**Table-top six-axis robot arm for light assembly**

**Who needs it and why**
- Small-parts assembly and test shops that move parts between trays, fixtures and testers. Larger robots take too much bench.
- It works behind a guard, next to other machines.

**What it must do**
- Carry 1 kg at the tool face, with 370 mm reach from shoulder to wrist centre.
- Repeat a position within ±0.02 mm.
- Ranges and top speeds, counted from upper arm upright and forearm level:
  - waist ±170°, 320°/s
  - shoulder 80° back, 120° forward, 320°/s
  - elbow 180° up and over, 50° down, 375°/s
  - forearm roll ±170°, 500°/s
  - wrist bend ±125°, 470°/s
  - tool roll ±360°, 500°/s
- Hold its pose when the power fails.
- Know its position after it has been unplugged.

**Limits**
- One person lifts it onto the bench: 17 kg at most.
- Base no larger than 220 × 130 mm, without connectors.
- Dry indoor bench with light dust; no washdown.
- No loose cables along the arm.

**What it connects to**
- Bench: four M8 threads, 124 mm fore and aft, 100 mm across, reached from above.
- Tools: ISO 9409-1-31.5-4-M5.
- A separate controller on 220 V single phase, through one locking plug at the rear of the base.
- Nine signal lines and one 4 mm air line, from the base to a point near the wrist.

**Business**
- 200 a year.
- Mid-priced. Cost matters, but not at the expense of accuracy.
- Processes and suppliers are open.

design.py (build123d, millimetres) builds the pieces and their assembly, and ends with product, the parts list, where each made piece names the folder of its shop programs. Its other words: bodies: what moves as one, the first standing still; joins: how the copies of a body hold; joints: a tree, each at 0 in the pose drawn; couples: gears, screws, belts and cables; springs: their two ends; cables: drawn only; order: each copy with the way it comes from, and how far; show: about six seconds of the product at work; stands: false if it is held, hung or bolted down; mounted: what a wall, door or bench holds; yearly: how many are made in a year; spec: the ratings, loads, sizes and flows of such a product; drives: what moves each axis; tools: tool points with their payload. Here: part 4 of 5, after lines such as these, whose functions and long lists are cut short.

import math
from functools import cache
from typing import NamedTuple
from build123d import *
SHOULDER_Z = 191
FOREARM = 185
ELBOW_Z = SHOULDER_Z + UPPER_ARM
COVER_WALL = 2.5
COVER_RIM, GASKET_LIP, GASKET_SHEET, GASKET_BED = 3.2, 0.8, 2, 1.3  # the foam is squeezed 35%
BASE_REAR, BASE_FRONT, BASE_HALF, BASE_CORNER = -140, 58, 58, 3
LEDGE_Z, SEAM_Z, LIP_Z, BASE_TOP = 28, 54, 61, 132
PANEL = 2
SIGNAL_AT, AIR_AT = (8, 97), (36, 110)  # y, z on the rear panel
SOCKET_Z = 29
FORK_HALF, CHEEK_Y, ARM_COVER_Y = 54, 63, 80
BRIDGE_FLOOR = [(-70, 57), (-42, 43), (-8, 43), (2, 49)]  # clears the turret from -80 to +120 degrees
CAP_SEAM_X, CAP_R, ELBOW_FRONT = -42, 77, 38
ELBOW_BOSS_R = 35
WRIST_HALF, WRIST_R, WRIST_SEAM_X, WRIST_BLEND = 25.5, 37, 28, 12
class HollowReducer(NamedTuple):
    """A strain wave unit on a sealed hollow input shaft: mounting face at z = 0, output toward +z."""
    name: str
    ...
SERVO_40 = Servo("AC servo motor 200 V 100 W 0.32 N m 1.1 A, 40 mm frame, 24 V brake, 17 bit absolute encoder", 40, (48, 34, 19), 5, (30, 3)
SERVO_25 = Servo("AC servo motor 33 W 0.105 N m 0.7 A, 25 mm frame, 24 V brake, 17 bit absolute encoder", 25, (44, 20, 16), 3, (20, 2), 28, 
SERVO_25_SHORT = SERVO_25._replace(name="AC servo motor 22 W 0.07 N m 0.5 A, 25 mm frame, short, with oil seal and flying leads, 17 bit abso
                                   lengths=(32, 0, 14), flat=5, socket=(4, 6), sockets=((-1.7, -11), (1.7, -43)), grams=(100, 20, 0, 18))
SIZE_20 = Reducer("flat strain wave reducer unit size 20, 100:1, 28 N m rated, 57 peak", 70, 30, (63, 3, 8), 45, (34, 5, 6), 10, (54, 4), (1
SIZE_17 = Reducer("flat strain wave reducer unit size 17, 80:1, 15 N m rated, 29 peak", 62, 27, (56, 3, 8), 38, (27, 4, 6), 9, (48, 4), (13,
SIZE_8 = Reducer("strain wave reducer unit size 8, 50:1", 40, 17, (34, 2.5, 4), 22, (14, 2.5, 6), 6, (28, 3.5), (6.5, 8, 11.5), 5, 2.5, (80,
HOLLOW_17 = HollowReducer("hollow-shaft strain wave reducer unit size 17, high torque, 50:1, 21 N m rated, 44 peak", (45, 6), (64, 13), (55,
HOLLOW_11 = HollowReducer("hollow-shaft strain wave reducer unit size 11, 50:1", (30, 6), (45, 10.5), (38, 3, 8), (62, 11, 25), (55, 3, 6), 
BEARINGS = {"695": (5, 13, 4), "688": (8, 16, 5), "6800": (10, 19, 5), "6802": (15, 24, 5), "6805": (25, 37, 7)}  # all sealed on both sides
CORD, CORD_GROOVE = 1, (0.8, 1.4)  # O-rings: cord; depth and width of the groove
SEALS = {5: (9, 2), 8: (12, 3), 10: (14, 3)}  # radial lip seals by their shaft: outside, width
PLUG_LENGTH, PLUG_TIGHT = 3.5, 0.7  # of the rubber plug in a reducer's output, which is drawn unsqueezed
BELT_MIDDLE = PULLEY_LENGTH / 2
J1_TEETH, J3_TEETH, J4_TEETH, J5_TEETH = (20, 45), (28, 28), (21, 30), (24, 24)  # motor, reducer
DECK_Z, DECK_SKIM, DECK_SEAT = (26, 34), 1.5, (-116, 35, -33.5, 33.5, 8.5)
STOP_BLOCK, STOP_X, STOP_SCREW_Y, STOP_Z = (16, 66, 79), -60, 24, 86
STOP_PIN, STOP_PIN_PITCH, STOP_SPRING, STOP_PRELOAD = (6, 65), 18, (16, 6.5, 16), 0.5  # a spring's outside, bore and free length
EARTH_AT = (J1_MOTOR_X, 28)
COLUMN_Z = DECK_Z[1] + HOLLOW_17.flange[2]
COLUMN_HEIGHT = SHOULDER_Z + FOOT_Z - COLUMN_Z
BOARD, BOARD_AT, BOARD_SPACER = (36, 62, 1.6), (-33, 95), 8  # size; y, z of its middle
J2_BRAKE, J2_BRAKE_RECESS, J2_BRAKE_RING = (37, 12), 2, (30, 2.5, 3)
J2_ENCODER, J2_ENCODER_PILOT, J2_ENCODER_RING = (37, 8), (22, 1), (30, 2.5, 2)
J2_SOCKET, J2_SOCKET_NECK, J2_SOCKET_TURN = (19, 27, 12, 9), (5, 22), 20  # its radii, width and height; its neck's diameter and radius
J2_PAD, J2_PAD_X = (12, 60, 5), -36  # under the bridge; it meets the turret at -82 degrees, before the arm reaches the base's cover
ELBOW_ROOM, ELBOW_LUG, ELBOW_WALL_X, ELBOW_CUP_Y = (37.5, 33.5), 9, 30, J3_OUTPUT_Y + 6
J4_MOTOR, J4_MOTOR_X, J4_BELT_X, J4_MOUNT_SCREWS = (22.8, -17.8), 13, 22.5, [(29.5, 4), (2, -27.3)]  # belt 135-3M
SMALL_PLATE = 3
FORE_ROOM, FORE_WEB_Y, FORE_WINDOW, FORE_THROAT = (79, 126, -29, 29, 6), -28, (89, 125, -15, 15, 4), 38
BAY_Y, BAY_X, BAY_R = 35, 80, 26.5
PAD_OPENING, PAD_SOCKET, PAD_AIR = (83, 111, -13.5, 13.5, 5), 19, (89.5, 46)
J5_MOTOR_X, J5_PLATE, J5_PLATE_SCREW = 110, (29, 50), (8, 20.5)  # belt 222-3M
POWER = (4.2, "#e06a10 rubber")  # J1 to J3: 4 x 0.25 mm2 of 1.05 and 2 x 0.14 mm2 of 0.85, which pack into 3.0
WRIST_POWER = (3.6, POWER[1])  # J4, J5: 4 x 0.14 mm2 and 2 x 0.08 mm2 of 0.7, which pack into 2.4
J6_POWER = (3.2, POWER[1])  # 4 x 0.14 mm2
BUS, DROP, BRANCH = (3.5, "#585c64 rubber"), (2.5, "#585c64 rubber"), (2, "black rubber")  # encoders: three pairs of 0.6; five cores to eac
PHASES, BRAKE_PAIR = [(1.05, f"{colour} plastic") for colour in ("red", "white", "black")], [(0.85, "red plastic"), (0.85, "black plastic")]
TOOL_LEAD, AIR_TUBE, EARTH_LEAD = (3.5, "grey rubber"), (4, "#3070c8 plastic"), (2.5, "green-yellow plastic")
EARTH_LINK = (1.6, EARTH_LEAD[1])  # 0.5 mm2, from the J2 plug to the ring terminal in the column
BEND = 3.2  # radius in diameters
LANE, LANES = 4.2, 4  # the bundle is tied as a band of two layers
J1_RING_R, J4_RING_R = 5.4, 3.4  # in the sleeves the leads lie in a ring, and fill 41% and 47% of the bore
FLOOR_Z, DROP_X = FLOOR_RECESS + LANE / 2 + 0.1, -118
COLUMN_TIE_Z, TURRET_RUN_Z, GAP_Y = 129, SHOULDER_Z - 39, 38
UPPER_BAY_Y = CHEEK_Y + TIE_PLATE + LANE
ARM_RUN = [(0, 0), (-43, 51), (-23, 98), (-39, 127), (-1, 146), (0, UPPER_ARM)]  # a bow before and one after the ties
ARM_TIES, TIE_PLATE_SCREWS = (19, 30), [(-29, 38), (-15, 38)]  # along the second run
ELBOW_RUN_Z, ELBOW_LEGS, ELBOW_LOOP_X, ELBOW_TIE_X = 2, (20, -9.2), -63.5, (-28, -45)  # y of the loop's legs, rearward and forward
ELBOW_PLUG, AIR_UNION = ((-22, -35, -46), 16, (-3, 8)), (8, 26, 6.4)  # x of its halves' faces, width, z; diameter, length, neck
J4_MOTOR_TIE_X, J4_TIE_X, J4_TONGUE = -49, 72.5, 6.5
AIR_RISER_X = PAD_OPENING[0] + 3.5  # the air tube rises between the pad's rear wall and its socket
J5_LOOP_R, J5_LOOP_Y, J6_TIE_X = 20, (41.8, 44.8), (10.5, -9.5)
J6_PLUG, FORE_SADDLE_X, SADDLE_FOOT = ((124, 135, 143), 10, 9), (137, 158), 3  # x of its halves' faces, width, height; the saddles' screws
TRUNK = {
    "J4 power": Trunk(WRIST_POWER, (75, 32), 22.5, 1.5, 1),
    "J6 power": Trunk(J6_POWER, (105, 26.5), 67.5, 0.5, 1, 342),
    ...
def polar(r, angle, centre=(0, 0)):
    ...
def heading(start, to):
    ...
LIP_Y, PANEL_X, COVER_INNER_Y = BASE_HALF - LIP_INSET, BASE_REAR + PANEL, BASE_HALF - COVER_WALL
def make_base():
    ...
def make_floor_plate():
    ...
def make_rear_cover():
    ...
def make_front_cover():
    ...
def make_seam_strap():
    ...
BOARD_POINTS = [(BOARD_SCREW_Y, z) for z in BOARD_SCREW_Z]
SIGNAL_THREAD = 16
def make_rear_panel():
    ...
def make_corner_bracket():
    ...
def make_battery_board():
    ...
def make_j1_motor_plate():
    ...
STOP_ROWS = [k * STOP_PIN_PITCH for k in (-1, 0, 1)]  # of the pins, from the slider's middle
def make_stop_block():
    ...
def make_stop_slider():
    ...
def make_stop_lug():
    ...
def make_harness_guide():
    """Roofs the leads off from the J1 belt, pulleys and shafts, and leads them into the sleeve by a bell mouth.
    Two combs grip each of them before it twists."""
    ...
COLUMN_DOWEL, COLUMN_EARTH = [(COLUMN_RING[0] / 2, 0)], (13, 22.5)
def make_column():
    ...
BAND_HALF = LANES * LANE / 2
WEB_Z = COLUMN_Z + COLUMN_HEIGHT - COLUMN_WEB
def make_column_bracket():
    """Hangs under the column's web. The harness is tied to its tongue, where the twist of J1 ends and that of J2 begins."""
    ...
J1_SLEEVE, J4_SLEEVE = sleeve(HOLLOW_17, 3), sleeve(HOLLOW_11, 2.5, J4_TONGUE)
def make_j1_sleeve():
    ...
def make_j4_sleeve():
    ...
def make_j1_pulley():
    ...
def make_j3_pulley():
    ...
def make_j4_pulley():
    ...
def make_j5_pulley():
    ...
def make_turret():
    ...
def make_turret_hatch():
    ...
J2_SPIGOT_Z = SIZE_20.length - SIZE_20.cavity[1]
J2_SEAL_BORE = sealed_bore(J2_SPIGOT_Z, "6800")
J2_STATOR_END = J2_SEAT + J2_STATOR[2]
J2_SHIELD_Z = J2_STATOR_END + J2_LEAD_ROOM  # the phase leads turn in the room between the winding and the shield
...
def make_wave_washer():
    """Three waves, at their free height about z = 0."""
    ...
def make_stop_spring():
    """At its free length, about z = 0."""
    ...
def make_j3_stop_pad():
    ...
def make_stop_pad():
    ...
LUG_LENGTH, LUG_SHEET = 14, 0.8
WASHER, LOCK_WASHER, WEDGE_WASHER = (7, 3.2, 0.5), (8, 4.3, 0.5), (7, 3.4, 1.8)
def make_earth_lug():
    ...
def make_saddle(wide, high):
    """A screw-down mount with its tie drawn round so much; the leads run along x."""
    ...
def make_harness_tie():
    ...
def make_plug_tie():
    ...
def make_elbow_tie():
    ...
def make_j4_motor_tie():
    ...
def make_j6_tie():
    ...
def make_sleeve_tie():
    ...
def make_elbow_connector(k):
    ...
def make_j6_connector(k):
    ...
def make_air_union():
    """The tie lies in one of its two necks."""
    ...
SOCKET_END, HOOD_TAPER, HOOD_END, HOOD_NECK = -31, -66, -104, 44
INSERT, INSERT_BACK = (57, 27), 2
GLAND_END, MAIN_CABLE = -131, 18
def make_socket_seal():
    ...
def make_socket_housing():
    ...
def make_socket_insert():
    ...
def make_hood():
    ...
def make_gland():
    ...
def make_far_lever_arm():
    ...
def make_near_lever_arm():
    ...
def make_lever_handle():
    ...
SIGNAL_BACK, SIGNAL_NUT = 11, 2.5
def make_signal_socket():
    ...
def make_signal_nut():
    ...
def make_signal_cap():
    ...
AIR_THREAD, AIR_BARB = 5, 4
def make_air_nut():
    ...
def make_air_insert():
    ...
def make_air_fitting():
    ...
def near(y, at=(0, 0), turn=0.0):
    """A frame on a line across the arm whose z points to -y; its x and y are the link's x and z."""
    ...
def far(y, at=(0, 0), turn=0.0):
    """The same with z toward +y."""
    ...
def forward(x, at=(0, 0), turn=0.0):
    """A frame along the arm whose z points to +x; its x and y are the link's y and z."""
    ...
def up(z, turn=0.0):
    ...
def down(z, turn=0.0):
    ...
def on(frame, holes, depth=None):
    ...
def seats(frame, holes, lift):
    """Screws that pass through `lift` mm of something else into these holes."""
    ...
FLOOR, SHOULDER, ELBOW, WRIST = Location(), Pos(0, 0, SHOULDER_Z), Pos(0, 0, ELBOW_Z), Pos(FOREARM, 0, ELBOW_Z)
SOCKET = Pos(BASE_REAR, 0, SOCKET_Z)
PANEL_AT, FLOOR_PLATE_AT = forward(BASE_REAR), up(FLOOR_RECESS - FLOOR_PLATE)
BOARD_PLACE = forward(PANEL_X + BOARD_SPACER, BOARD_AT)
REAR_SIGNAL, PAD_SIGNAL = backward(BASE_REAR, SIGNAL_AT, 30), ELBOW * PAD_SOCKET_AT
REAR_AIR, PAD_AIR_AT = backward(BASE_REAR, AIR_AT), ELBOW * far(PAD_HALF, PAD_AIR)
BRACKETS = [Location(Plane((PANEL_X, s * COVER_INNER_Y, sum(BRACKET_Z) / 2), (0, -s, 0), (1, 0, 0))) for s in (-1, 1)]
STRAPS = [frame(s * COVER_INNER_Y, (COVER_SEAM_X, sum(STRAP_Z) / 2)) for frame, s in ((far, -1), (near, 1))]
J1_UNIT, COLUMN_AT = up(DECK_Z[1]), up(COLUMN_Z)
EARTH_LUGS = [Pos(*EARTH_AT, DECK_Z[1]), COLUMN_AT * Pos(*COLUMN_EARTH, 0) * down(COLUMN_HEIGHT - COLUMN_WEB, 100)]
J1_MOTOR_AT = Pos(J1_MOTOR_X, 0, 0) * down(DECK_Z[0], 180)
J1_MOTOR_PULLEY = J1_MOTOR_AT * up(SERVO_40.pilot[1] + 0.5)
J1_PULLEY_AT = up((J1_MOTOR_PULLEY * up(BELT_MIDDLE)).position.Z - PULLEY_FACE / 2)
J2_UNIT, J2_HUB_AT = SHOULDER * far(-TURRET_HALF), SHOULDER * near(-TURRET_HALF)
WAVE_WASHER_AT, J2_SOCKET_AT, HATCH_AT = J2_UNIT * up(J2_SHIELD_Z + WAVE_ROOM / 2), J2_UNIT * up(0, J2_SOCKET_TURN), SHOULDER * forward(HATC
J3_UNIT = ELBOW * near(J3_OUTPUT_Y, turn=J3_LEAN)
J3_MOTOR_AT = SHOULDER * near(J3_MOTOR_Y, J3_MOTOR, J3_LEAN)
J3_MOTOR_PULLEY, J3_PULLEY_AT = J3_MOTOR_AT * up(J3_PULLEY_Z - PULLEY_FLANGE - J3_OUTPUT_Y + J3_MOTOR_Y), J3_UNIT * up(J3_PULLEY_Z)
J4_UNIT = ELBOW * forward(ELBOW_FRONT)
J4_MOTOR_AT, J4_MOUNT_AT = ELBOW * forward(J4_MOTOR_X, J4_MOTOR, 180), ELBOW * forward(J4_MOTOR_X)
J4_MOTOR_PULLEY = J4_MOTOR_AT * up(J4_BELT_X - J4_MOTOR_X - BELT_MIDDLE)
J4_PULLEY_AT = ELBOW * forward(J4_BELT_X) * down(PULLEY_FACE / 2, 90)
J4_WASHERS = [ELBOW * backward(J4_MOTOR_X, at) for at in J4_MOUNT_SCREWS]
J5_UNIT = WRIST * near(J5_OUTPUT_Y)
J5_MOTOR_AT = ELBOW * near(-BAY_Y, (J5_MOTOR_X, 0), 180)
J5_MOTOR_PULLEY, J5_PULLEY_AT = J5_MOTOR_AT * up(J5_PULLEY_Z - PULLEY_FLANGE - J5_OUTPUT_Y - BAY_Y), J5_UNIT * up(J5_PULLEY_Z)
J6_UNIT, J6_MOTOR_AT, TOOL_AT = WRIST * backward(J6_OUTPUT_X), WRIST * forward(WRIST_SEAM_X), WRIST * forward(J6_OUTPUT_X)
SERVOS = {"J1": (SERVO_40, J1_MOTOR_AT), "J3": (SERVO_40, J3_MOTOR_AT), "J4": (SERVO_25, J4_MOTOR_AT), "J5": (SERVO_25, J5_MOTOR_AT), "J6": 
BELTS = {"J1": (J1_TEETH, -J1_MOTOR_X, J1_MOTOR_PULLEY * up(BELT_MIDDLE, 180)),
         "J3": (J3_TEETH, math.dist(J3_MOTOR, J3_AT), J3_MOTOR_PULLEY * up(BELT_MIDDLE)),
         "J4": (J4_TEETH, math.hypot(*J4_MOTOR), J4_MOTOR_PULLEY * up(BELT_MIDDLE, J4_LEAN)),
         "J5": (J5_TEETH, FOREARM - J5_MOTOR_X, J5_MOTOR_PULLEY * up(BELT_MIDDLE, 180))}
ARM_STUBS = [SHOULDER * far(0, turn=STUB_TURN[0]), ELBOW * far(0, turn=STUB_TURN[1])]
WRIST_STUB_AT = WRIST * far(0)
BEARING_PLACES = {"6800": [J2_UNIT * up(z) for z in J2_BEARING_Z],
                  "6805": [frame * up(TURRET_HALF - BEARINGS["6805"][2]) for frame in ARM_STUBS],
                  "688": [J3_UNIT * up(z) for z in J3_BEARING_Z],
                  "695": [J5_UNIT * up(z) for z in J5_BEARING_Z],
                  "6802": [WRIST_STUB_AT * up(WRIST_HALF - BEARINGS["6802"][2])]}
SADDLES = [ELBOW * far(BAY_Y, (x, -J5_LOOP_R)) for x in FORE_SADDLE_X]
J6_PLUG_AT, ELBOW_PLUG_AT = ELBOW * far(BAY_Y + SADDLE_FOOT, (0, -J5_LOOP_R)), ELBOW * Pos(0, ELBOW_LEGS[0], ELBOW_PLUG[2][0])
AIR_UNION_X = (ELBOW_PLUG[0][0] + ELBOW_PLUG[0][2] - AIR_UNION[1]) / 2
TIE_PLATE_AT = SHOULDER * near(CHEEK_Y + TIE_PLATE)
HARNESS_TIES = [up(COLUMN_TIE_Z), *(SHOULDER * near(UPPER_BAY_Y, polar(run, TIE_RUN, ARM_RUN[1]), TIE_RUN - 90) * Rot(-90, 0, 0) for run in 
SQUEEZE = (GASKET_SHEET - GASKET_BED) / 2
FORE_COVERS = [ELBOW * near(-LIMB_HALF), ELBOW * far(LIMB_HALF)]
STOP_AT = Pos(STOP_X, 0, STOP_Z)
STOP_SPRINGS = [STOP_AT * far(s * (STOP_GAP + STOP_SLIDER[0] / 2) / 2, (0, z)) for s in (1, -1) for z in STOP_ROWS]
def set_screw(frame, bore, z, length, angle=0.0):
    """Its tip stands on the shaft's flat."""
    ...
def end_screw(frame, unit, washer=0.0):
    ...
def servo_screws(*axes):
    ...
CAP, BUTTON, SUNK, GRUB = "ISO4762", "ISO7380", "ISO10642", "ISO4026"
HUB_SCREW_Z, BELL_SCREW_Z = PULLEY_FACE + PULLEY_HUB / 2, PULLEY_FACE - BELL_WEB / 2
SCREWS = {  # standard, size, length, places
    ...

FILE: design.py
    "J3 mount screw": (CAP, 3, 8, seats(SHOULDER, ARM_HOLES["motor mount"], J3_MOUNT_EAR + WASHER[2])),
    "J3 set screw": (GRUB, 3, 6, [set_screw(J3_MOTOR_PULLEY, 8, BELT_MIDDLE, 6), set_screw(J3_PULLEY_AT, 8, BELL_SCREW_Z, 6)]),
    "Cap screw": (CAP, 2.5, 25, on(ELBOW, CAP_HOLES)),
    "J4 housing screw": (CAP, 3, 14, on(ELBOW, ELBOW_HOLES["J4 reducer"]._replace(face="-X", level=ELBOW_WALL_X))),
    "J4 output screw": (CAP, 3, 20, on(J4_UNIT, hollow_holes(HOLLOW_11)[1])),
    "J4 sleeve screw": (CAP, 2.5, 6, on(J4_UNIT, J4_SLEEVE[1][0])),
    "J4 motor screw": (CAP, 2.5, 6, servo_screws("J4")),
    "J4 mount screw": (CAP, 3, 25, [place * up(WASHER[2]) for place in J4_WASHERS]),
    "Elbow bracket screw": (CAP, 3, 12, on(ELBOW, ELBOW_BRACKET_HOLES)),
    "J4 set screw": (GRUB, 3, 6, [set_screw(J4_MOTOR_PULLEY, 5, BELT_MIDDLE, 6)]),
    "J4 hub set screw": (GRUB, 3, 4, [set_screw(J4_PULLEY_AT, HOLLOW_11.shaft[0], HUB_SCREW_Z, 4, a) for a in (0, 90)]),
    "Forearm cover screw": (BUTTON, 2.5, 16, [place for frame in FORE_COVERS for place in on(frame, FORE_COVER_HOLES)]),
    "Pad screw": (BUTTON, 2.5, 10, on(ELBOW, PAD_HOLES)),
    "J5 housing screw": (CAP, 2.5, 8, on(J5_UNIT, J5_ADAPTER_HOLES["reducer"])),
    "J5 adapter screw": (CAP, 2.5, 10, on(J5_UNIT, J5_ADAPTER_HOLES["cheek"])),
    "J5 end screw": (CAP, 2.5, 6, end_screw(J5_UNIT, SIZE_8)),
    "J5 output screw": (SUNK, 2.5, 8, on(WRIST, WRIST_HOLES["J5 output"], 0.05)),
    "J5 motor screw": (CAP, 2.5, 6, servo_screws("J5")),
    "J5 plate screw": (CAP, 3, 8, seats(ELBOW, FOREARM_HOLES["motor plate"], SMALL_PLATE)),
    "J5 set screw": (GRUB, 3, 6, [set_screw(J5_MOTOR_PULLEY, 5, BELT_MIDDLE, 6), set_screw(J5_PULLEY_AT, 5, BELL_SCREW_Z, 6)]),
    "Wrist stub screw": (CAP, 2.5, 8, on(WRIST_STUB_AT, WRIST_STUB[1][0])),
    "Nose screw": (CAP, 3, 10, on(WRIST, NOSE_HOLES["body"])),
    "J6 housing screw": (CAP, 2.5, 8, on(WRIST, NOSE_HOLES["reducer"])),
    "J6 motor screw": (CAP, 2.5, 8, servo_screws("J6")),
    "J6 end screw": (CAP, 2.5, 6, end_screw(J6_UNIT, SIZE_8)),
    "Flange screw": (CAP, 2.5, 6, on(TOOL_AT, TOOL_HOLES["output"])),
}


def screwed(name):
    *size, places = SCREWS[name]
    return [place * make_screw(*size) for place in places]


def bearing_rings(code, outer):
    return [place * make_bearing_ring(code, outer) for place in BEARING_PLACES[code]]


def servo_parts(make, *axes):
    return [SERVOS[axis][1] * make(SERVOS[axis][0]) for axis in axes]


def belt(axis):
    teeth, span, place = BELTS[axis]
    return place * make_belt(teeth, span)


if __name__ == "__main__":
    strap, bracket, arm_gasket, arm_stub = make_seam_strap(), make_corner_bracket(), make_arm_gasket(), make_arm_stub()
    fore_cover, fore_gasket, arm_bush = make_forearm_cover(), make_forearm_gasket(), make_arm_bush()
    assembly = Compound(children=[
        FLOOR * make_base(),  # Base-1
        FLOOR_PLATE_AT * make_floor_plate(),  # Floor plate-1
        FLOOR * make_rear_cover(),  # Rear cover-1
        FLOOR * make_front_cover(),  # Front cover-1
        *[place * strap for place in STRAPS],  # Seam strap
        PANEL_AT * make_rear_panel(),  # Rear panel-1
        *[place * bracket for place in BRACKETS],  # Corner bracket
        *[forward(PANEL_X, at) * make_spacer(BOARD_SPACER) for at in BOARD_POINTS],  # Board spacer
        BOARD_PLACE * make_battery_board(),  # Battery board-1
        *[place * make_signal_socket() for place in (REAR_SIGNAL, PAD_SIGNAL)],  # Signal socket
        *[place * make_signal_cap() for place in (REAR_SIGNAL, PAD_SIGNAL)],  # Signal cap
        *[place * make_signal_nut() for place in (REAR_SIGNAL * up(-PANEL), PAD_SIGNAL * up(-COVER_WALL))],  # Signal nut
        *[place * make_air_fitting() for place in (REAR_AIR, PAD_AIR_AT)],  # Air fitting
        forward(PANEL_X, AIR_AT) * make_air_nut(),  # Air nut-1
        PAD_AIR_AT * make_air_insert(),  # Air insert-1
        SOCKET * make_socket_seal(),  # Socket seal-1
        SOCKET * make_socket_housing(),  # Socket housing-1
        SOCKET * make_socket_insert(),  # Socket insert-1
        SOCKET * make_hood(),  # Plug hood-1
        SOCKET * make_gland(),  # Plug gland-1
        SOCKET * make_far_lever_arm(),  # Far lever arm-1
        SOCKET * make_near_lever_arm(),  # Near lever arm-1
        SOCKET * make_lever_handle(),  # Lever handle-1
        *[place * make_earth_lug() for place in EARTH_LUGS],  # Earth lug
        *[place * up(LUG_SHEET) * make_washer(*LOCK_WASHER) for place in EARTH_LUGS],  # Earth washer
        Pos(STOP_X, 0, DECK_Z[1]) * make_stop_block(),  # Stop block-1
        STOP_AT * make_stop_slider(),  # Stop slider-1
        *[place * make_stop_spring() for place in STOP_SPRINGS],  # Stop spring
        *[STOP_AT * far(-STOP_PIN[1] / 2, (0, z)) * make_dowel(*STOP_PIN) for z in STOP_ROWS],  # Stop pin
        FLOOR * make_harness_guide(),  # Harness guide-1
        *servo_parts(make_servo_case, "J1", "J3"),  # Motor 100 W case
        *servo_parts(make_servo_rotor, "J1", "J3"),  # Motor 100 W rotor
        *servo_parts(make_servo_brake, "J1", "J3"),  # Motor 100 W brake
        *servo_parts(make_servo_encoder, "J1", "J3"),  # Motor 100 W encoder
        *servo_parts(make_servo_case, "J4", "J5"),  # Motor 33 W case
        *servo_parts(make_servo_rotor, "J4", "J5"),  # Motor 33 W rotor
        *servo_parts(make_servo_brake, "J4", "J5"),  # Motor 33 W brake
        *servo_parts(make_servo_encoder, "J4", "J5"),  # Motor 33 W encoder
        *servo_parts(make_servo_case, "J6"),  # Motor 22 W case
        *servo_parts(make_servo_rotor, "J6"),  # Motor 22 W rotor
        *servo_parts(make_servo_encoder, "J6"),  # Motor 22 W encoder
        J6_MOTOR_AT * down(SERVO_25_SHORT.pilot[1]) * make_shaft_seal(5),  # Motor 22 W seal-1
        J1_MOTOR_AT * make_j1_motor_plate(),  # J1 motor plate-1
        J1_MOTOR_PULLEY * make_pulley(J1_TEETH[0], 8),  # J1 motor pulley-1
        belt("J1"),  # J1 belt-1
        J1_PULLEY_AT * make_j1_pulley(),  # J1 pulley-1
        J1_UNIT * make_hollow_housing(HOLLOW_17),  # J1 circular spline-1
        J1_UNIT * make_hollow_output(HOLLOW_17),  # J1 flexspline-1
        J1_UNIT * make_hollow_input(HOLLOW_17),  # J1 wave generator-1
        J1_UNIT * make_j1_sleeve(),  # J1 sleeve-1
        COLUMN_AT * make_column(),  # Column-1
        up(STOP_Z) * make_stop_lug(),  # Stop lug-1
        FLOOR * make_column_bracket(),  # Column bracket-1
        *[place * make_harness_tie() for place in HARNESS_TIES],  # Harness tie
        *[place * make_dowel(4, 12) for place in (COLUMN_AT * Pos(*COLUMN_DOWEL[0], COLUMN_HEIGHT - 7), J2_HUB_AT * Pos(*HUB_DOWEL[0], HUB_Z[2] - 12))],  # Dowel
        SHOULDER * make_turret(),  # Turret-1
        HATCH_AT * make_turret_hatch(),  # Turret hatch-1
        J2_UNIT * make_reducer_housing(SIZE_20),  # J2 circular spline-1
        J2_UNIT * make_reducer_output(SIZE_20),  # J2 flexspline-1
        J2_UNIT * make_wave_generator(SIZE_20),  # J2 wave generator-1
        *[place * make_washer(*WEDGE_WASHER) for place in end_screw(J2_UNIT, SIZE_20) + end_screw(J3_UNIT, SIZE_17)],  # End lock washer
        *[place * make_output_plug(output_bore(SIZE_20)) for place in (J2_UNIT, J3_UNIT)],  # Output plug
        J2_UNIT * make_j2_motor_housing(),  # J2 motor housing-1
        J2_UNIT * up(J2_SPIGOT_Z + 2) * make_o_ring(SIZE_20.cavity[0]),  # J2 O-ring-1
        J2_UNIT * up(J2_SEAL_BORE[0][1]) * make_shaft_seal(10),  # J2 shaft seal-1
        J2_UNIT * make_j2_stator(),  # J2 stator-1
        J2_SOCKET_AT * make_j2_socket(),  # J2 socket-1
        J2_UNIT * make_j2_rotor(),  # J2 rotor-1
        J2_UNIT * make_j2_rotor_shaft(),  # J2 rotor shaft-1
        *bearing_rings("6800", False),  # Bearing 6800 inner
        *bearing_rings("6800", True),  # Bearing 6800 outer
        WAVE_WASHER_AT * make_wave_washer(),  # Wave washer-1
        J2_UNIT * make_j2_end_shield(),  # J2 end shield-1
        J2_UNIT * make_j2_brake(),  # J2 brake-1
        J2_UNIT * make_j2_brake_disc(),  # J2 brake disc-1
        J2_UNIT * make_j2_encoder(),  # J2 encoder-1
        J2_UNIT * make_j2_encoder_disc(),  # J2 encoder disc-1
        J2_HUB_AT * make_j2_hub(),  # J2 hub-1
        SHOULDER * make_upper_arm(),  # Upper arm-1
        *[place * arm_stub for place in ARM_STUBS],  # Arm stub
        *[place * arm_bush for place in ARM_STUBS],  # Arm bush
        *bearing_rings("6805", False),  # Bearing 6805 inner
        *bearing_rings("6805", True),  # Bearing 6805 outer
        *[SHOULDER * near(y) * arm_gasket for y in (SQUEEZE - CHEEK_Y, CHEEK_Y + GASKET_BED + SQUEEZE)],  # Arm gasket
        SHOULDER * make_near_arm_cover(),  # Near arm cover-1
        SHOULDER * make_far_arm_cover(),  # Far arm cover-1
        SHOULDER * Pos(J2_PAD_X, 0, 0) * down(BRIDGE_FLOOR[1][1]) * make_stop_pad(),  # Stop pad-1
        *[SHOULDER * place * make_j3_stop_pad() for place in J3_PADS],  # J3 stop pad
        TIE_PLATE_AT * make_tie_plate(),  # Tie plate-1
        J3_MOTOR_AT * make_j3_motor_mount(),  # J3 motor mount-1
        *[place * make_washer(*WASHER) for place in seats(SHOULDER, ARM_HOLES["motor mount"], J3_MOUNT_EAR) + J4_WASHERS],  # Mount washer
        J3_MOTOR_PULLEY * make_pulley(J3_TEETH[0], 8),  # J3 motor pulley-1
        J3_PULLEY_AT * make_j3_pulley(),  # J3 pulley-1
        belt("J3"),  # J3 belt-1
        J3_UNIT * make_j3_adapter(),  # J3 adapter-1
        J3_UNIT * up(J3_SPIGOT_Z + 2) * make_o_ring(SIZE_17.cavity[0]),  # J3 O-ring-1
        J3_UNIT * up(J3_SEAL_BORE[0][1]) * make_shaft_seal(8),  # J3 shaft seal-1
        J3_UNIT * make_j3_input_shaft(),  # J3 input shaft-1
        *bearing_rings("688", False),  # Bearing 688 inner
        *bearing_rings("688", True),  # Bearing 688 outer
        J3_UNIT * make_reducer_housing(SIZE_17),  # J3 circular spline-1
        J3_UNIT * make_reducer_output(SIZE_17),  # J3 flexspline-1
        J3_UNIT * make_wave_generator(SIZE_17),  # J3 wave generator-1
        ELBOW * make_elbow_housing(),  # Elbow housing-1
        ELBOW * forward(CAP_SEAM_X - GASKET_BED - SQUEEZE) * make_cap_gasket(),  # Cap gasket-1
        ELBOW * make_elbow_cap(),  # Elbow cap-1
        ELBOW * make_elbow_bracket(),  # Elbow bracket-1
        ELBOW_PLUG_AT * make_elbow_connector(0),  # Elbow socket-1
        ELBOW_PLUG_AT * make_elbow_connector(1),  # Elbow plug-1
        ELBOW * forward(AIR_UNION_X, AIR_UNION_AT) * make_air_union(),  # Air union-1
        ELBOW * forward(ELBOW_TIE_X[0]) * make_plug_tie(),  # Plug tie-1
        ELBOW * forward(ELBOW_TIE_X[1]) * make_elbow_tie(),  # Elbow tie-1
        J4_MOUNT_AT * make_j4_motor_mount(),  # J4 motor mount-1
        J4_MOTOR_AT * up(J4_MOTOR_TIE_X - J4_MOTOR_X) * make_j4_motor_tie(),  # J4 motor tie-1
        J4_MOTOR_PULLEY * make_pulley(J4_TEETH[0], 5),  # J4 motor pulley-1
        belt("J4"),  # J4 belt-1
        J4_PULLEY_AT * make_j4_pulley(),  # J4 pulley-1
        J4_UNIT * make_hollow_housing(HOLLOW_11),  # J4 circular spline-1
        J4_UNIT * make_hollow_output(HOLLOW_11),  # J4 flexspline-1
        J4_UNIT * make_hollow_input(HOLLOW_11),  # J4 wave generator-1
        J4_UNIT * make_j4_sleeve(),  # J4 sleeve-1

        ELBOW * forward(J4_TIE_X) * make_sleeve_tie(),  # Sleeve tie-1
        ELBOW * make_forearm(),  # Forearm-1
        *[place * up(-SQUEEZE) * fore_gasket for place in FORE_COVERS],  # Forearm gasket
        *[place * fore_cover for place in FORE_COVERS],  # Forearm cover
        ELBOW * make_connector_pad(),  # Connector pad-1
        J5_MOTOR_AT * make_j5_motor_plate(),  # J5 motor plate-1
        J5_MOTOR_PULLEY * make_pulley(J5_TEETH[0], 5),  # J5 motor pulley-1
        belt("J5"),  # J5 belt-1
        J5_PULLEY_AT * make_j5_pulley(),  # J5 pulley-1
        J5_UNIT * make_j5_adapter(),  # J5 adapter-1
        J5_UNIT * up(J5_SPIGOT_Z + 1.8) * make_o_ring(SIZE_8.cavity[0]),  # J5 O-ring-1
        J5_UNIT * up(J5_SEAL_BORE[0][1]) * make_shaft_seal(5),  # J5 shaft seal-1
        J5_UNIT * make_j5_input_shaft(),  # J5 input shaft-1
        *bearing_rings("695", False),  # Bearing 695 inner
        *bearing_rings("695", True),  # Bearing 695 outer
        *[place * make_reducer_housing(SIZE_8) for place in (J5_UNIT * up(0, 45), J6_UNIT)],  # Wrist circular spline
        *[place * make_reducer_output(SIZE_8) for place in (J5_UNIT, J6_UNIT)],  # Wrist flexspline
        *[place * make_wave_generator(SIZE_8) for place in (J5_UNIT, J6_UNIT)],  # Wrist wave generator
        *[place * make_output_plug(output_bore(SIZE_8)) for place in (J5_UNIT, J6_UNIT)],  # Wrist output plug
        SADDLES[0] * make_saddle(*J6_PLUG[1:]),  # Plug saddle-1
        SADDLES[1] * make_saddle(J6_POWER[0], J5_LOOP_Y[1] + DROP[0] / 2 - BAY_Y - SADDLE_FOOT),  # Cable saddle-1
        J6_PLUG_AT * make_j6_connector(0),  # J6 socket-1
        J6_PLUG_AT * make_j6_connector(1),  # J6 plug-1
        *[WRIST * forward(x) * make_j6_tie() for x in J6_TIE_X],  # J6 tie
        WRIST_STUB_AT * make_wrist_stub(),  # Wrist stub-1
        WRIST_STUB_AT * make_wrist_bush(),  # Wrist bush-1
        *bearing_rings("6802", False),  # Bearing 6802 inner
        *bearing_rings("6802", True),  # Bearing 6802 outer
        WRIST * make_wrist_body(),  # Wrist body-1
        *[WRIST * forward(WRIST_SEAM_X - 4.5, at) * make_dowel(3, 8) for at in NOSE_DOWELS],  # Nose dowel
        WRIST * make_wrist_nose(),  # Wrist nose-1
        TOOL_AT * make_tool_flange(),  # Tool flange-1
        *screwed("Mounting bolt"),  # Mounting bolt
        *screwed("Floor plate screw"),  # Floor plate screw
        *screwed("Socket screw"),  # Socket screw
        *screwed("Panel screw"),  # Panel screw
        *screwed("Bracket screw"),  # Bracket screw
        *screwed("Board screw"),  # Board screw
        *screwed("Lip screw"),  # Lip screw
        *screwed("Strap screw"),  # Strap screw
        *screwed("Corner screw"),  # Corner screw
        *screwed("Earth screw"),  # Earth screw
        *screwed("Stop screw"),  # Stop screw
        *screwed("Guide screw"),  # Guide screw
        *screwed("J1 plate screw"),  # J1 plate screw
        *screwed("J1 motor screw"),  # J1 motor screw
        *screwed("J1 housing screw"),  # J1 housing screw
        *screwed("J1 output screw"),  # J1 output screw
        *screwed("J1 sleeve screw"),  # J1 sleeve screw
        *screwed("J1 set screw"),  # J1 set screw
        *screwed("J1 hub set screw"),  # J1 hub set screw
        *screwed("Column screw"),  # Column screw
        *screwed("Turret plug"),  # Turret plug
        *screwed("Column bracket screw"),  # Column bracket screw
        *screwed("Hatch screw"),  # Hatch screw
        *screwed("J2 shield screw"),  # J2 shield screw
        *screwed("J2 brake screw"),  # J2 brake screw
        *screwed("J2 encoder screw"),  # J2 encoder screw
        *screwed("J2 housing screw"),  # J2 housing screw
        *screwed("J2 end screw"),  # J2 end screw
        *screwed("J2 output screw"),  # J2 output screw
        *screwed("Hub screw"),  # Hub screw
        *screwed("Arm stub screw"),  # Arm stub screw
        *screwed("Tie plate screw"),  # Tie plate screw
        *screwed("Saddle screw"),  # Saddle screw
        *screwed("Arm cover screw"),  # Arm cover screw
        *screwed("J3 housing screw"),  # J3 housing screw
        *screwed("J3 end screw"),  # J3 end screw
        *screwed("J3 output screw"),  # J3 output screw
        *screwed("J3 motor screw"),  # J3 motor screw
        *screwed("J3 mount screw"),  # J3 mount screw
        *screwed("J3 set screw"),  # J3 set screw
        *screwed("Cap screw"),  # Cap screw
        *screwed("J4 housing screw"),  # J4 housing screw
        *screwed("J4 output screw"),  # J4 output screw
        *screwed("J4 sleeve screw"),  # J4 sleeve screw
        *screwed("J4 motor screw"),  # J4 motor screw
        *screwed("J4 mount screw"),  # J4 mount screw
        *screwed("Elbow bracket screw"),  # Elbow bracket screw
        *screwed("J4 set screw"),  # J4 set screw
        *screwed("J4 hub set screw"),  # J4 hub set screw
        *screwed("Forearm cover screw"),  # Forearm cover screw
        *screwed("Pad screw"),  # Pad screw
        *screwed("J5 housing screw"),  # J5 housing screw
        *screwed("J5 adapter screw"),  # J5 adapter screw
        *screwed("J5 end screw"),  # J5 end screw
        *screwed("J5 output screw"),  # J5 output screw
        *screwed("J5 motor screw"),  # J5 motor screw
        *screwed("J5 plate screw"),  # J5 plate screw
        *screwed("J5 set screw"),  # J5 set screw
        *screwed("Wrist stub screw"),  # Wrist stub screw
        *screwed("Nose screw"),  # Nose screw
        *screwed("J6 housing screw"),  # J6 housing screw
        *screwed("J6 motor screw"),  # J6 motor screw
        *screwed("J6 end screw"),  # J6 end screw
        *screwed("Flange screw"),  # Flange screw
    ])


# ======== Harness

PIN_X, PIN_Z = BASE_REAR + INSERT_BACK, (19, 38)


def lead(kind, corners):
    """A cable along straight runs from corner to corner, each rounded; a corner is (body, x, y, z)."""
    (d, finish), places = kind, [Vector(c[1:]) for c in corners]
    runs = [(b - a).normalized() for a, b in zip(places, places[1:])]
    through = [(corners[0][0], places[0], runs[0])]
    for (body, *_), place, arriving, leaving in zip(corners[1:], places[1:], runs, runs[1:]):
        back = max(1, BEND * d * math.tan(math.radians(arriving.get_angle(leaving)) / 2))
        through += [(body, place - arriving * back, arriving), (body, place + leaving * back, leaving)]
    through.append((corners[-1][0], places[-1], runs[-1]))
    return {"d": d, "finish": finish, "through": [[body, [round(v, 2) for v in at], [round(v, 4) for v in way]] for body, at, way in through]}


def on_body(body, *places):
    return [(body, *place) for place in places]


def plug(axis, k, side):
    """Where a lead meets a motor's power (0) or encoder (1) socket."""
    servo, frame = SERVOS[axis]
    (high, wide), (y, z) = servo.socket, servo.sockets[k]
    return (frame * Pos(servo.frame / 2 + high / 2 + 0.3, y, z + wide / 2 * (1 if side == "front" else -1))).position


def through_j1(name):
    """From the socket or the panel through the combs, up the sleeve and the column to the first tie: 160 to 200 mm that twist."""
    _, (way, y), angle, lane, layer, _ = TRUNK[name]
    seat, pin = polar(J1_RING_R, angle), 0.8 * y
    starts = {"tool": [(BASE_REAR + SIGNAL_BACK - 1, *SIGNAL_AT), (DROP_X, *SIGNAL_AT), (DROP_X, y, SEAM_Z), (DROP_X, y, FLOOR_Z)],
              "air": [(BASE_REAR + AIR_THREAD + AIR_BARB, *AIR_AT), (DROP_X, *AIR_AT), (DROP_X, y, FLOOR_Z)]}
    start = starts.get(name, [(PIN_X, pin, PIN_Z[0]), (DROP_X - 7, pin, PIN_Z[0]), (DROP_X + 2, y, FLOOR_Z)])
    return (on_body("base", *start, (*polar((y - seat[1]) / math.sin(math.radians(way)), way, seat), FLOOR_Z), (*seat, FLOOR_Z))
            + on_body("turret", (*seat, COLUMN_Z + 20), (lane * LANE, layer * LANE / 2, WEB_Z - 8)))


def arm_run(lane, layer):
    """The corners of one lead of the band in the far bay, from J2 to J3."""
    runs = [heading(a, b) for a, b in zip(ARM_RUN, ARM_RUN[1:])]
    path = [polar(lane * LANE / math.cos(math.radians(b - a) / 2), (a + b) / 2 - 90, at) for at, a, b in zip(ARM_RUN, runs[:1] + runs, runs + runs[-1:])]
    path[0], path[-1] = polar(-layer * LANE / 2, runs[0], path[0]), polar(layer * LANE / 2, runs[-1], path[-1])
    return on_body("upper arm", *[(x, UPPER_BAY_Y + layer * LANE / 2, SHOULDER_Z + z) for x, z in path])


def past_ties(lane, layer):
    x, z = polar(ARM_TIES[1] + 4, TIE_RUN, polar(lane * LANE, TIE_RUN - 90, ARM_RUN[1]))
    return on_body("upper arm", (x, UPPER_BAY_Y + layer * LANE / 2, SHOULDER_Z + z))


def through_j2(name):
    """Under the J2 motor, up behind its encoder, through the stub and round the first bow: 200 mm from tie to tie.
    The bow gives 6 to 8 mm, and the bends in the turret give more; the outer leads take up 7 at the end of the range."""
    lane, layer = TRUNK[name].lane, TRUNK[name].layer
    x, half = lane * LANE, layer * LANE / 2
    return (through_j1(name) + on_body("turret", (x, half, TURRET_RUN_Z - half), (x, GAP_Y + half, TURRET_RUN_Z - half), (x, GAP_Y + half, SHOULDER_Z + 1.5 - half))
            + arm_run(lane, layer)[:2])


def through_j3(lane, layer, y):
    """Round the second bow and through the stub, until the lead turns rearward at y: 175 to 200 mm from tie to connector.
    The bow gives 15 mm; the outer leads take up 9."""
    return arm_run(lane, layer)[2:] + on_body("elbow", (lane * LANE, y, ELBOW_Z + ELBOW_RUN_Z + layer * LANE / 2))


def elbow_leg(name):
    """y and z of a lead in the forearm's connector, and the x of that connector's two faces."""
    lane, layer = TRUNK[name].lane, TRUNK[name].layer
    y, faces = (AIR_UNION_AT[0], (AIR_UNION_X + AIR_UNION[1], AIR_UNION_X)) if name == "air" else (ELBOW_LEGS[0] - lane * LANE, ELBOW_PLUG[0][::2])
    return y, ELBOW_Z + ELBOW_RUN_Z + layer * LANE / 2, faces


def to_elbow(name):
    y, z, faces = elbow_leg(name)
    return through_j2(name) + through_j3(TRUNK[name].lane, TRUNK[name].layer, y) + on_body("elbow", (faces[0], y, z))


def through_j4(name, x, *places):
    """From the connector round the service loop in the cap, then 120 mm from tie to tie through the sleeve; it turns off at x."""
    (y, z, faces), shift, (u, v) = elbow_leg(name), (TRUNK[name].lane + 0.5) * LANE, polar(J4_RING_R, TRUNK[name].j4)
    back, across_y = ELBOW_LOOP_X + shift, ELBOW_LEGS[1] + shift
    return (on_body("elbow", (faces[1], y, z), (back, y, z), (back, across_y, z), (-ELBOW_BOSS_R, across_y, z), (J4_MOTOR_X - 8, u, ELBOW_Z + v))
            + on_body("forearm", (J4_TIE_X - 3, u, ELBOW_Z + v), (x, u, ELBOW_Z + v), *places))


def to_j3_motor(k, start):
    end = plug("J3", k, "back")
    return start + on_body("upper arm", (end.X, start[-1][2], end.Z), end)


def to_j4_motor(k, start):
    """Along the motor's side, under its tie."""
    end = plug("J4", k, "front")
    return start + through_j3(TRUNK["J4 power"].lane, 1 - 2 * k, end.Y) + on_body("elbow", (-ELBOW_BOSS_R, end.Y, end.Z), end)


def to_j6_socket(name, k):
    """Under the J5 motor into the far bay."""
    y, low = BAY_Y + SADDLE_FOOT + 2.5 + 4 * k, ELBOW_Z - J5_LOOP_R
    return through_j4(name, FORE_ROOM[0] + 8 - 3 * k, (FORE_ROOM[0] + 19 - 5 * k, 16 - 5 * k, low), (J5_MOTOR_X - 4 * k, y, low), (J6_PLUG[0][0], y, low))


def j6_lead(k):
    """A flying lead of the J6 motor. It lies round the stub like a clock spring, which takes up J5: 180 mm from tie to tie."""
    end, y, r = plug("J6", k, ("back", "front")[k]), J5_LOOP_Y[k], J5_LOOP_R
    loop = [*(polar(r / math.cos(math.pi / 8), angle) for angle in (-67.5, -22.5, 22.5, 67.5)), (-r, r), (-r, end.Z - ELBOW_Z), (2, end.Z - ELBOW_Z)]
    return (on_body("forearm", (J6_PLUG[0][2], y, ELBOW_Z - r), *[(FOREARM + x, y, ELBOW_Z + z) for x, z in loop])
            + on_body("wrist", (FOREARM + 2.5 * k - 1.5, end.Y, end.Z), end))


def j1_lead(k):
    end = plug("J1", k, "front")
    return on_body("base", (PIN_X, end.Y, PIN_Z[1]), (end.X, end.Y, PIN_Z[1]), end)


def j2_socket(*places):
    return on_body("turret", *[(J2_SOCKET_AT * Pos(*place)).position for place in places])


SOCKET_R, SOCKET_HALF, SOCKET_MIDDLE = sum(J2_SOCKET[:2]) / 2, J2_SOCKET[2] / 2, J2_END_Z + J2_SOCKET[3] / 2
J2_ENCODER_PLUG = (J2_UNIT * Pos(J2_ENCODER_SOCKET[1] - 3, J2_ENCODER_SOCKET[3], J2_ENCODER_Z + J2_ENCODER[1] / 2)).position
J2_EARTH = (EARTH_LUGS[1] * Pos(-LUG_LENGTH, 0, 2)).position
J5_PLUGS, J5_DROP_Z = [plug("J5", k, "front") for k in (0, 1)], ELBOW_Z - J5_LOOP_R + 3.2
BOARD_PLUG = (12, -23)  # on the battery board
BATTERY_PLUG = (BOARD_PLACE * Pos(*BOARD_PLUG, BOARD[2] + 6)).position
BUS_PLACE = (TRUNK["bus"].lane, TRUNK["bus"].layer)
BUS_X, BUS_Z = BUS_PLACE[0] * LANE, TURRET_RUN_Z - BUS_PLACE[1] * LANE / 2  # under the J2 motor
ROUTES = [
    (POWER, j1_lead(0)),
    (DROP, j1_lead(1)),
    (POWER, through_j1("J2 power") + on_body("turret", (1.5 * LANE, -LANE / 2, TURRET_RUN_Z - 6)) + j2_socket((SOCKET_R, SOCKET_HALF + 20, SOCKET_MIDDLE), (SOCKET_R, SOCKET_HALF, SOCKET_MIDDLE))),
    *[(core, j2_socket((J2_SOCKET_NECK[1], y, J2_SHIELD_Z + 1), (J2_SOCKET_NECK[1], y, J2_STATOR_END))) for core, y in zip(PHASES, (-1.2, 0, 1.2))],
    *[(core, j2_socket((SOCKET_R, -SOCKET_HALF, z), (SOCKET_R, -2 * SOCKET_HALF, z), (*polar(J2_BRAKE[0] / 2, -40), z))) for core, z in zip(BRAKE_PAIR, (SOCKET_MIDDLE, SOCKET_MIDDLE + 1))],
    (EARTH_LINK, j2_socket(*[(SOCKET_R + 3, SOCKET_HALF + run, SOCKET_MIDDLE + 2) for run in (0, 20)])
     + on_body("turret", (BAND_HALF + 6, 7, TURRET_RUN_Z - 8), (BAND_HALF + 6, -2, J2_EARTH.Z), J2_EARTH)),
    (DROP, on_body("turret", (BUS_X, J2_ENCODER_PLUG.Y - 5, BUS_Z), (J2_ENCODER_PLUG.X, J2_ENCODER_PLUG.Y, BUS_Z + 2), J2_ENCODER_PLUG)),
    (POWER, to_j3_motor(0, through_j2("J3 power") + past_ties(TRUNK["J3 power"].lane, -1))),
    (DROP, to_j3_motor(1, past_ties(*BUS_PLACE))),
    (WRIST_POWER, to_j4_motor(0, through_j2("J4 power"))),
    (DROP, to_j4_motor(1, past_ties(*BUS_PLACE))),
    *[(TRUNK[name].kind, to_elbow(name)) for name in ("J5 power", "J6 power", "bus", "tool", "air")],
    (WRIST_POWER, through_j4("J5 power", FORE_ROOM[0] + 8, J5_PLUGS[0] - Vector(0, 14, 0), J5_PLUGS[0])),
    (J6_POWER, to_j6_socket("J6 power", 0)),
    (BUS, to_j6_socket("bus", 1)),
    (DROP, on_body("forearm", (J6_PLUG[0][0], J5_LOOP_Y[1], J5_DROP_Z), *[(FORE_ROOM[0] + 4, y, J5_DROP_Z) for y in (J5_LOOP_Y[1], J5_PLUGS[1].Y - 12)], J5_PLUGS[1] - Vector(0, 12, 0), J5_PLUGS[1])),
    (TOOL_LEAD, through_j4("tool", FORE_ROOM[0] + 12, (PAD_SIGNAL * up(-SIGNAL_BACK)).position)),
    (AIR_TUBE, through_j4("air", AIR_RISER_X, (AIR_RISER_X, -2, ELBOW_Z + PAD_AIR[1]), (PAD_AIR_AT * up(-AIR_THREAD - AIR_BARB)).position)),
    (J6_POWER, j6_lead(0)),
    (DROP, j6_lead(1)),
    (BRANCH, on_body("base", BATTERY_PLUG, (DROP_X + 4.5, BATTERY_PLUG.Y, BATTERY_PLUG.Z), (DROP_X + 4.5, -13.5, PIN_Z[1]), (PIN_X, -13.5, PIN_Z[1]))),
    (EARTH_LEAD, on_body("base", (PIN_X, EARTH_AT[1] - 3, DECK_Z[1] + 2), (DROP_X, EARTH_AT[1], DECK_Z[1] + 2), (EARTH_AT[0] - LUG_LENGTH, EARTH_AT[1], DECK_Z[1] + 2))),
    ((MAIN_CABLE, "black rubber"), on_body("base", (BASE_REAR + HOOD_END + 8, 0, SOCKET_Z), (-318, 0, SOCKET_Z), (-356, -62, MAIN_CABLE / 2), (-372, -115, MAIN_CABLE / 2))),
]
CABLES = [lead(kind, corners) for kind, corners in ROUTES]


# ======== The product

YELLOW, STEEL, ALUMINIUM = "#f0bc00 paint", "zinc steel", "aluminium"
CAST, BAR, NYLON, SHAFTING, PLATE = "aluminium A356", "aluminium 6061-T6", "PA12", "steel C45", "mild steel S235"
MADE = {
    (CAST, YELLOW): ["Base", "Turret", "Upper arm", "Elbow housing", "Forearm"],
    (NYLON, YELLOW): ["Rear cover", "Front cover", "Near arm cover", "Far arm cover", "Elbow cap", "Forearm cover", "Connector pad"],
    (NYLON, "white plastic"): ["Harness guide", "Column bracket", "Elbow bracket"],
    (BAR, YELLOW): ["Wrist body", "Wrist nose"],
    ("aluminium 5052-H32", YELLOW): ["Rear panel", "Turret hatch"],
    (BAR, ALUMINIUM): ["J1 pulley", "J1 sleeve", "J2 motor housing", "J2 end shield", "J2 hub", "J3 adapter", "J3 pulley", "J3 motor mount",
                       "J4 pulley", "J4 sleeve", "J4 motor mount", "J5 adapter", "J5 pulley"],
    (SHAFTING, "blackened steel"): ["Stop block", "Stop slider", "Stop lug", "Column", "J2 rotor shaft", "Arm stub", "J3 input shaft", "J5 input shaft", "Wrist stub", "Tool flange"],
    (PLATE, STEEL): ["Floor plate", "Seam strap", "Corner bracket", "J1 motor plate", "Tie plate", "J5 motor plate"],
    ("acetal (POM)", "white plastic"): ["Arm bush", "Wrist bush"],
    ("foam", "black rubber"): ["Arm gasket", "Cap gasket", "Forearm gasket"],
    ("FR4", "green plastic"): ["Battery board"],
}
PAINTED_OVER = ("Panel screw", "Bracket screw", "Lip screw", "Strap screw", "Corner screw", "Turret plug", "Hatch screw", "Forearm cover screw", "Pad screw")


def bought(name, finish, material, grams, *holes, threads=()):
    listed = [thread for group in holes if group.kind == "tap" for thread in group.threads()] + list(threads)
    return {"bought": name, "finish": finish, "material": material, "grams": grams, **({"threads": listed} if listed else {})}


def thread(male, d, pitch, z0, z1):
    return {"male": male, "d": d, "pitch": pitch, "from": [0, 0, z0], "to": [0, 0, z1]}


def servo_pieces(name, servo):
    looks = {"case": ("black paint", "steel"), "rotor": ("steel", "steel"), "brake": ("dark grey paint", "steel"), "encoder": ("#b02a20 plastic", "PA6-GF30")}
    tapped_end = {} if servo.lengths[1] else {"rotor": [servo_end_hole(servo)]}
    return {f"{name} {part}": bought(servo.name, *look, grams, *tapped_end.get(part, ())) for (part, look), grams in zip(looks.items(), servo.grams) if grams}


def reducer_pieces(name, unit):
    housing, *output = hollow_holes(unit) if isinstance(unit, HollowReducer) else reducer_holes(unit)
    return {f"{name} circular spline": bought(unit.name, "blackened steel", "steel", unit.grams[0], housing),
            f"{name} flexspline": bought(unit.name, "steel", "steel", unit.grams[1], *output),
            f"{name} wave generator": bought(unit.name, "steel", "steel", unit.grams[2])}


def pulley_piece(teeth, bore, grams):
    return bought(f"timing pulley HTD 3M, {teeth} teeth, flanged, bore {bore}", ALUMINIUM, "aluminium", grams, pulley_screw_hole(teeth, bore))


CONNECTOR = "heavy-duty connector set size 10B, 42 contacts and earth, 250 V 10 A: bulkhead socket with seal and locking lever, plug with hood and M32 gland"
SIGNAL, BRAKE, ENCODER = "round panel socket M16, 9 pins", "spring-applied brake 24 V 4 W, 0.35 N m", "absolute encoder kit, 17 bit multi-turn, 5 V"
FRAMELESS = "frameless servo motor 200 V 120 W 0.36 N m 1.2 A, 50 x 22"
ELBOW_CONNECTOR, J6_CONNECTOR = "in-line connector pair, keyed and latched, 26 contacts, 250 V 3 A", "in-line connector pair, keyed and latched, 10 contacts, 250 V 3 A"
PIECES = {
    **{name: {"folder": name.lower().replace(" ", "_"), "material": material, "finish": finish} for (material, finish), names in MADE.items() for name in names},
    **{name: {"bought": f"{standard} M{d}x{length}", "finish": YELLOW if name in PAINTED_OVER else STEEL if name == "Socket screw" else "blackened steel"} for name, (standard, d, length, _) in SCREWS.items()},
    **servo_pieces("Motor 100 W", SERVO_40), **servo_pieces("Motor 33 W", SERVO_25), **servo_pieces("Motor 22 W", SERVO_25_SHORT),
    **reducer_pieces("J1", HOLLOW_17), **reducer_pieces("J2", SIZE_20), **reducer_pieces("J3", SIZE_17), **reducer_pieces("J4", HOLLOW_11), **reducer_pieces("Wrist", SIZE_8),
    **{f"Bearing {code} {race}": {"bought": f"BEARING {code}"} for code in BEARINGS for race in ("inner", "outer")},
    "Motor 22 W seal": bought(SERVO_25_SHORT.name, "black rubber", "rubber NBR", 0.1),
    **{f"{axis} shaft seal": bought(f"radial shaft seal {d} x {SEALS[d][0]} x {SEALS[d][1]}", "black rubber", "rubber NBR", grams) for axis, d, grams in (("J2", 10, 0.3), ("J3", 8, 0.25), ("J5", 5, 0.1))},
    **{name: bought(f"sealing plug {output_bore(unit) + PLUG_TIGHT:g} x {PLUG_LENGTH}", "black rubber", "rubber NBR", 0.15) for name, unit in (("Output plug", SIZE_20), ("Wrist output plug", SIZE_8))},
    "J2 stator": bought(FRAMELESS, "copper", "steel", 140),
    "J2 rotor": bought(FRAMELESS, "steel", "steel", 84),
    "J2 socket": bought("keyed motor socket, 6 contacts, 250 V 5 A", "black plastic", "PA6-GF30", 1.6),
    "J2 brake": bought(BRAKE, "dark grey paint", "steel", 80, J2_ENCODER_SEATS),
    "J2 brake disc": bought(BRAKE, "steel", "steel", 8),
    "J2 encoder": bought(ENCODER, "#b02a20 plastic", "PA6-GF30", 12),
    "J2 encoder disc": bought(ENCODER, ALUMINIUM, "aluminium", 2),
    "J1 motor pulley": pulley_piece(J1_TEETH[0], 8, 5),
    "J3 motor pulley": pulley_piece(J3_TEETH[0], 8, 11),
    "J4 motor pulley": pulley_piece(J4_TEETH[0], 5, 6),
    "J5 motor pulley": pulley_piece(J5_TEETH[0], 5, 8),
    **{f"{axis} belt": bought(f"timing belt HTD {length}-3M-6", "black rubber", "rubber", round(length / 70, 1)) for axis, length in (("J1", 279), ("J3", 312), ("J4", 135), ("J5", 222))},
    **{f"{axis} O-ring": {"bought": f"ORING {unit.cavity[0] - 2 * CORD_GROOVE[0]:g}x{CORD}"} for axis, unit in (("J2", SIZE_20), ("J3", SIZE_17), ("J5", SIZE_8))},
    "Stop pin": bought("hardened dowel pin ISO 8734 6 x 65", "steel", "bearing steel 100Cr6", 14.4),
    "Stop spring": bought("polyurethane die spring 16 x 6.5 x 16, 90 Shore A", "#c06020 rubber", "rubber", 3.2),
    "Stop pad": bought("polyurethane bumper strip 12 x 5, 60 long, 95 Shore A", "black rubber", "rubber", 4.3),
    "J3 stop pad": bought("polyurethane bumper strip 8 x 5, 14 long, 95 Shore A", "black rubber", "rubber", 0.7),
    "Dowel": {"bought": "ISO2338 4x12"},
    "Nose dowel": {"bought": "ISO2338 3x8"},
    "Wave washer": {**bought("wave washer for a 19 mm bearing seat, 18.7 x 15.8 x 0.2, 1.4 high", "steel", "spring steel", 0.12), "flexible": True},
    "Mount washer": {"bought": "ISO7089 M3"},
    "Earth washer": bought("serrated lock washer DIN 6798 A 4.3", STEEL, "spring steel", 0.14),
    "End lock washer": bought("wedge-lock washer pair M3, 3.4 x 7 x 1.8", STEEL, "steel", 0.4),
    "Air nut": {"bought": "ISO4035 M5"},
    "Board spacer": bought("hexagon spacer M3 x 8", "brass", "brass", 1.3, spacer_hole(BOARD_SPACER)),
    "Earth lug": bought("ring terminal M4, 0.25 to 1.5 mm2", "tin", "copper", 0.8),
    **{name: bought("screw-down cable tie mount with tie", "white plastic", "PA6", 0.6) for name in ("Plug saddle", "Cable saddle")},
    **{name: bought("cable tie 2.5 x 140", "black plastic", "PA6", 0.2) for name in ("Harness tie", "Plug tie", "Elbow tie", "J4 motor tie", "Sleeve tie", "J6 tie")},
    **{f"Elbow {half}": bought(ELBOW_CONNECTOR, "black plastic", "PA6-GF30", 3) for half in ("socket", "plug")},
    **{f"J6 {half}": bought(J6_CONNECTOR, "black plastic", "PA6-GF30", 1.2) for half in ("socket", "plug")},
    "Air union": bought("push-in air union 4 mm", "light grey plastic", "PBT-GF30", 1.7),
    "Signal socket": bought(SIGNAL, "dark grey plastic", "PA6-GF30", 9, threads=[thread(True, SIGNAL_THREAD, 1, 0, 1 - SIGNAL_BACK), thread(True, 17, 1, 5.5, 12)]),
    "Signal cap": bought("screw cap M17 x 1 with strap", "black plastic", "PA6", 3, threads=[thread(False, 17, 1, 5.5, 12)]),
    "Signal nut": bought("panel nut M16 x 1", "chrome", "brass", 2, threads=[thread(False, SIGNAL_THREAD, 1, 0, -SIGNAL_NUT)]),
    "Air fitting": bought("push-in air fitting 4 mm, M5, with hose barb", "brass", "brass", 5, threads=[thread(True, 5, 0.8, 0, -AIR_THREAD)]),
    "Air insert": bought("knurled heat-set insert M5", "brass", "brass", 0.7, threads=[thread(False, 5, 0.8, 0, -AIR_INSERT[1])]),
    "Socket seal": bought(CONNECTOR, "black rubber", "rubber NBR", 4),
    "Socket housing": bought(CONNECTOR, "#a4a8ab paint", "aluminium", 95),
    "Socket insert": bought(CONNECTOR, "light grey plastic", "PC", 110),
    "Plug hood": bought(CONNECTOR, "#8d9398 paint", "aluminium", 210),
    "Plug gland": bought(CONNECTOR, "chrome", "brass", 95),
    "Near lever arm": bought(CONNECTOR, STEEL, "steel", 12),
    "Far lever arm": bought(CONNECTOR, STEEL, "steel", 12),
    "Lever handle": bought(CONNECTOR, "#343c5c plastic", "PA6-GF30", 14),
}


def every(*names):
    """All copies of these screws."""
    return [f"{name}-{k + 1}" for name in names for k in range(len(SCREWS[name][3]))]


def first(*names, k=1):
    return [f"{name}-{k}" for name in names]


def pair(*names):
    return first(*names) + first(*names, k=2)


def stator(size, k):
    return first(*(f"Motor {size} W {part}" for part in ("case", "seal" if size == 22 else "brake", "encoder")), k=k)


def motor(size, k):
    return stator(size, k) + [f"Motor {size} W rotor-{k}"]


def reducer(name, k=1):
    return first(f"{name} circular spline", f"{name} flexspline", f"{name} wave generator", k=k)


def bearing(code, k=1):
    return first(f"Bearing {code} inner", f"Bearing {code} outer", k=k)


def copies(name, first_k, last_k):
    return [f"{name}-{k}" for k in range(first_k, last_k + 1)]


J3_MOUNT_WASHERS, J4_MOUNT_WASHERS = copies("Mount washer", 1, 3), copies("Mount washer", 4, 5)
BODIES = {
    "base": ["Base-1"],
    "J1 motor": first("Motor 100 W rotor", "J1 motor pulley", "J1 set screw"),
    "J1 input": first("J1 wave generator", "J1 pulley") + every("J1 hub set screw"),
    "turret": first("J1 flexspline", "J1 sleeve", "Column", "Stop lug", "Column bracket", "Harness tie", "Dowel", "Turret", "Turret hatch", "J2 circular spline", "J2 motor housing", "J2 O-ring", "J2 shaft seal",
                    "J2 stator", "J2 socket", "Wave washer", "J2 end shield", "J2 brake", "J2 encoder", "Bearing 6805 outer")
    + first("Earth lug", "Earth washer", "Earth screw", k=2) + pair("Bearing 6800 outer")
    + every("J1 output screw", "J1 sleeve screw", "Column screw", "Column bracket screw", "Turret plug", "Hatch screw", "J2 shield screw", "J2 brake screw", "J2 encoder screw", "J2 housing screw"),
    "J2 input": first("J2 wave generator", "J2 rotor", "J2 rotor shaft", "J2 brake disc", "J2 encoder disc", "J2 end screw", "End lock washer") + pair("Bearing 6800 inner"),
    "upper arm": first("Upper arm", "J2 flexspline", "Output plug", "J2 hub", "Near arm cover", "Far arm cover", "Stop pad", "Tie plate",
                       "J3 motor mount", "J3 belt", "J3 adapter", "J3 O-ring", "J3 shaft seal", "J3 circular spline")
    + ["Dowel-2", *J3_MOUNT_WASHERS, *copies("Harness tie", 2, 3)] + stator(100, 2) + pair("J3 stop pad", "Arm stub", "Arm bush", "Bearing 6805 inner", "Arm gasket", "Bearing 688 outer")
    + every("J2 output screw", "Hub screw", "Arm stub screw", "Tie plate screw", "Arm cover screw", "J3 housing screw", "J3 motor screw", "J3 mount screw"),
    "J3 motor": ["Motor 100 W rotor-2", "J3 motor pulley-1", "J3 set screw-1"],
    "J3 input": first("J3 wave generator", "J3 input shaft", "J3 end screw", "J3 pulley") + ["J3 set screw-2", "End lock washer-2"] + pair("Bearing 688 inner"),
    "elbow": first("Elbow housing", "J3 flexspline", "Cap gasket", "Elbow cap", "Elbow bracket", "Elbow socket", "Elbow plug", "Air union", "Plug tie", "Elbow tie", "J4 motor mount", "J4 motor tie", "J4 belt", "J4 circular spline")
    + ["Bearing 6805 outer-2", "Output plug-2", *J4_MOUNT_WASHERS] + stator(33, 1) + every("J3 output screw", "Cap screw", "J4 housing screw", "J4 motor screw", "J4 mount screw", "Elbow bracket screw"),
    "J4 motor": first("Motor 33 W rotor", "J4 motor pulley", "J4 set screw"),
    "J4 input": first("J4 wave generator", "J4 pulley") + every("J4 hub set screw"),
    "forearm": first("Forearm", "J4 flexspline", "J4 sleeve", "Sleeve tie", "Connector pad", "Air insert", "J5 motor plate", "J5 belt", "J5 adapter", "J5 O-ring", "J5 shaft seal", "Wrist circular spline",
                     "Wrist stub", "Wrist bush", "Bearing 6802 inner", "Plug saddle", "Cable saddle", "J6 socket", "J6 plug")
    + first("Signal socket", "Signal cap", "Signal nut", "Air fitting", k=2) + stator(33, 2) + pair("Forearm gasket", "Forearm cover", "Bearing 695 outer")
    + every("J4 output screw", "J4 sleeve screw", "Forearm cover screw", "Pad screw", "Saddle screw", "J5 housing screw", "J5 adapter screw", "J5 motor screw", "J5 plate screw", "Wrist stub screw"),
    "J5 motor": ["Motor 33 W rotor-2", "J5 motor pulley-1", "J5 set screw-1"],
    "J5 input": first("Wrist wave generator", "J5 input shaft", "J5 end screw", "J5 pulley") + ["J5 set screw-2"] + pair("Bearing 695 inner"),
    "wrist": first("Wrist body", "Wrist nose", "Wrist flexspline", "Wrist output plug", "Bearing 6802 outer") + ["Wrist circular spline-2"] + stator(22, 1) + pair("Nose dowel", "J6 tie")
    + every("J5 output screw", "Nose screw", "J6 housing screw", "J6 motor screw"),
    "J6 input": ["Motor 22 W rotor-1", "Wrist wave generator-2", "J6 end screw-1"],
    "flange": ["Tool flange-1", "Wrist flexspline-2", "Wrist output plug-2"] + every("Flange screw"),
}

X, Y, Z = [1, 0, 0], [0, 1, 0], [0, 0, 1]
BACK, NEAR, BELOW = [-1, 0, 0], [0, -1, 0], [0, 0, -1]
LINKS = ["base", "turret", "upper arm", "elbow", "forearm", "wrist", "flange"]
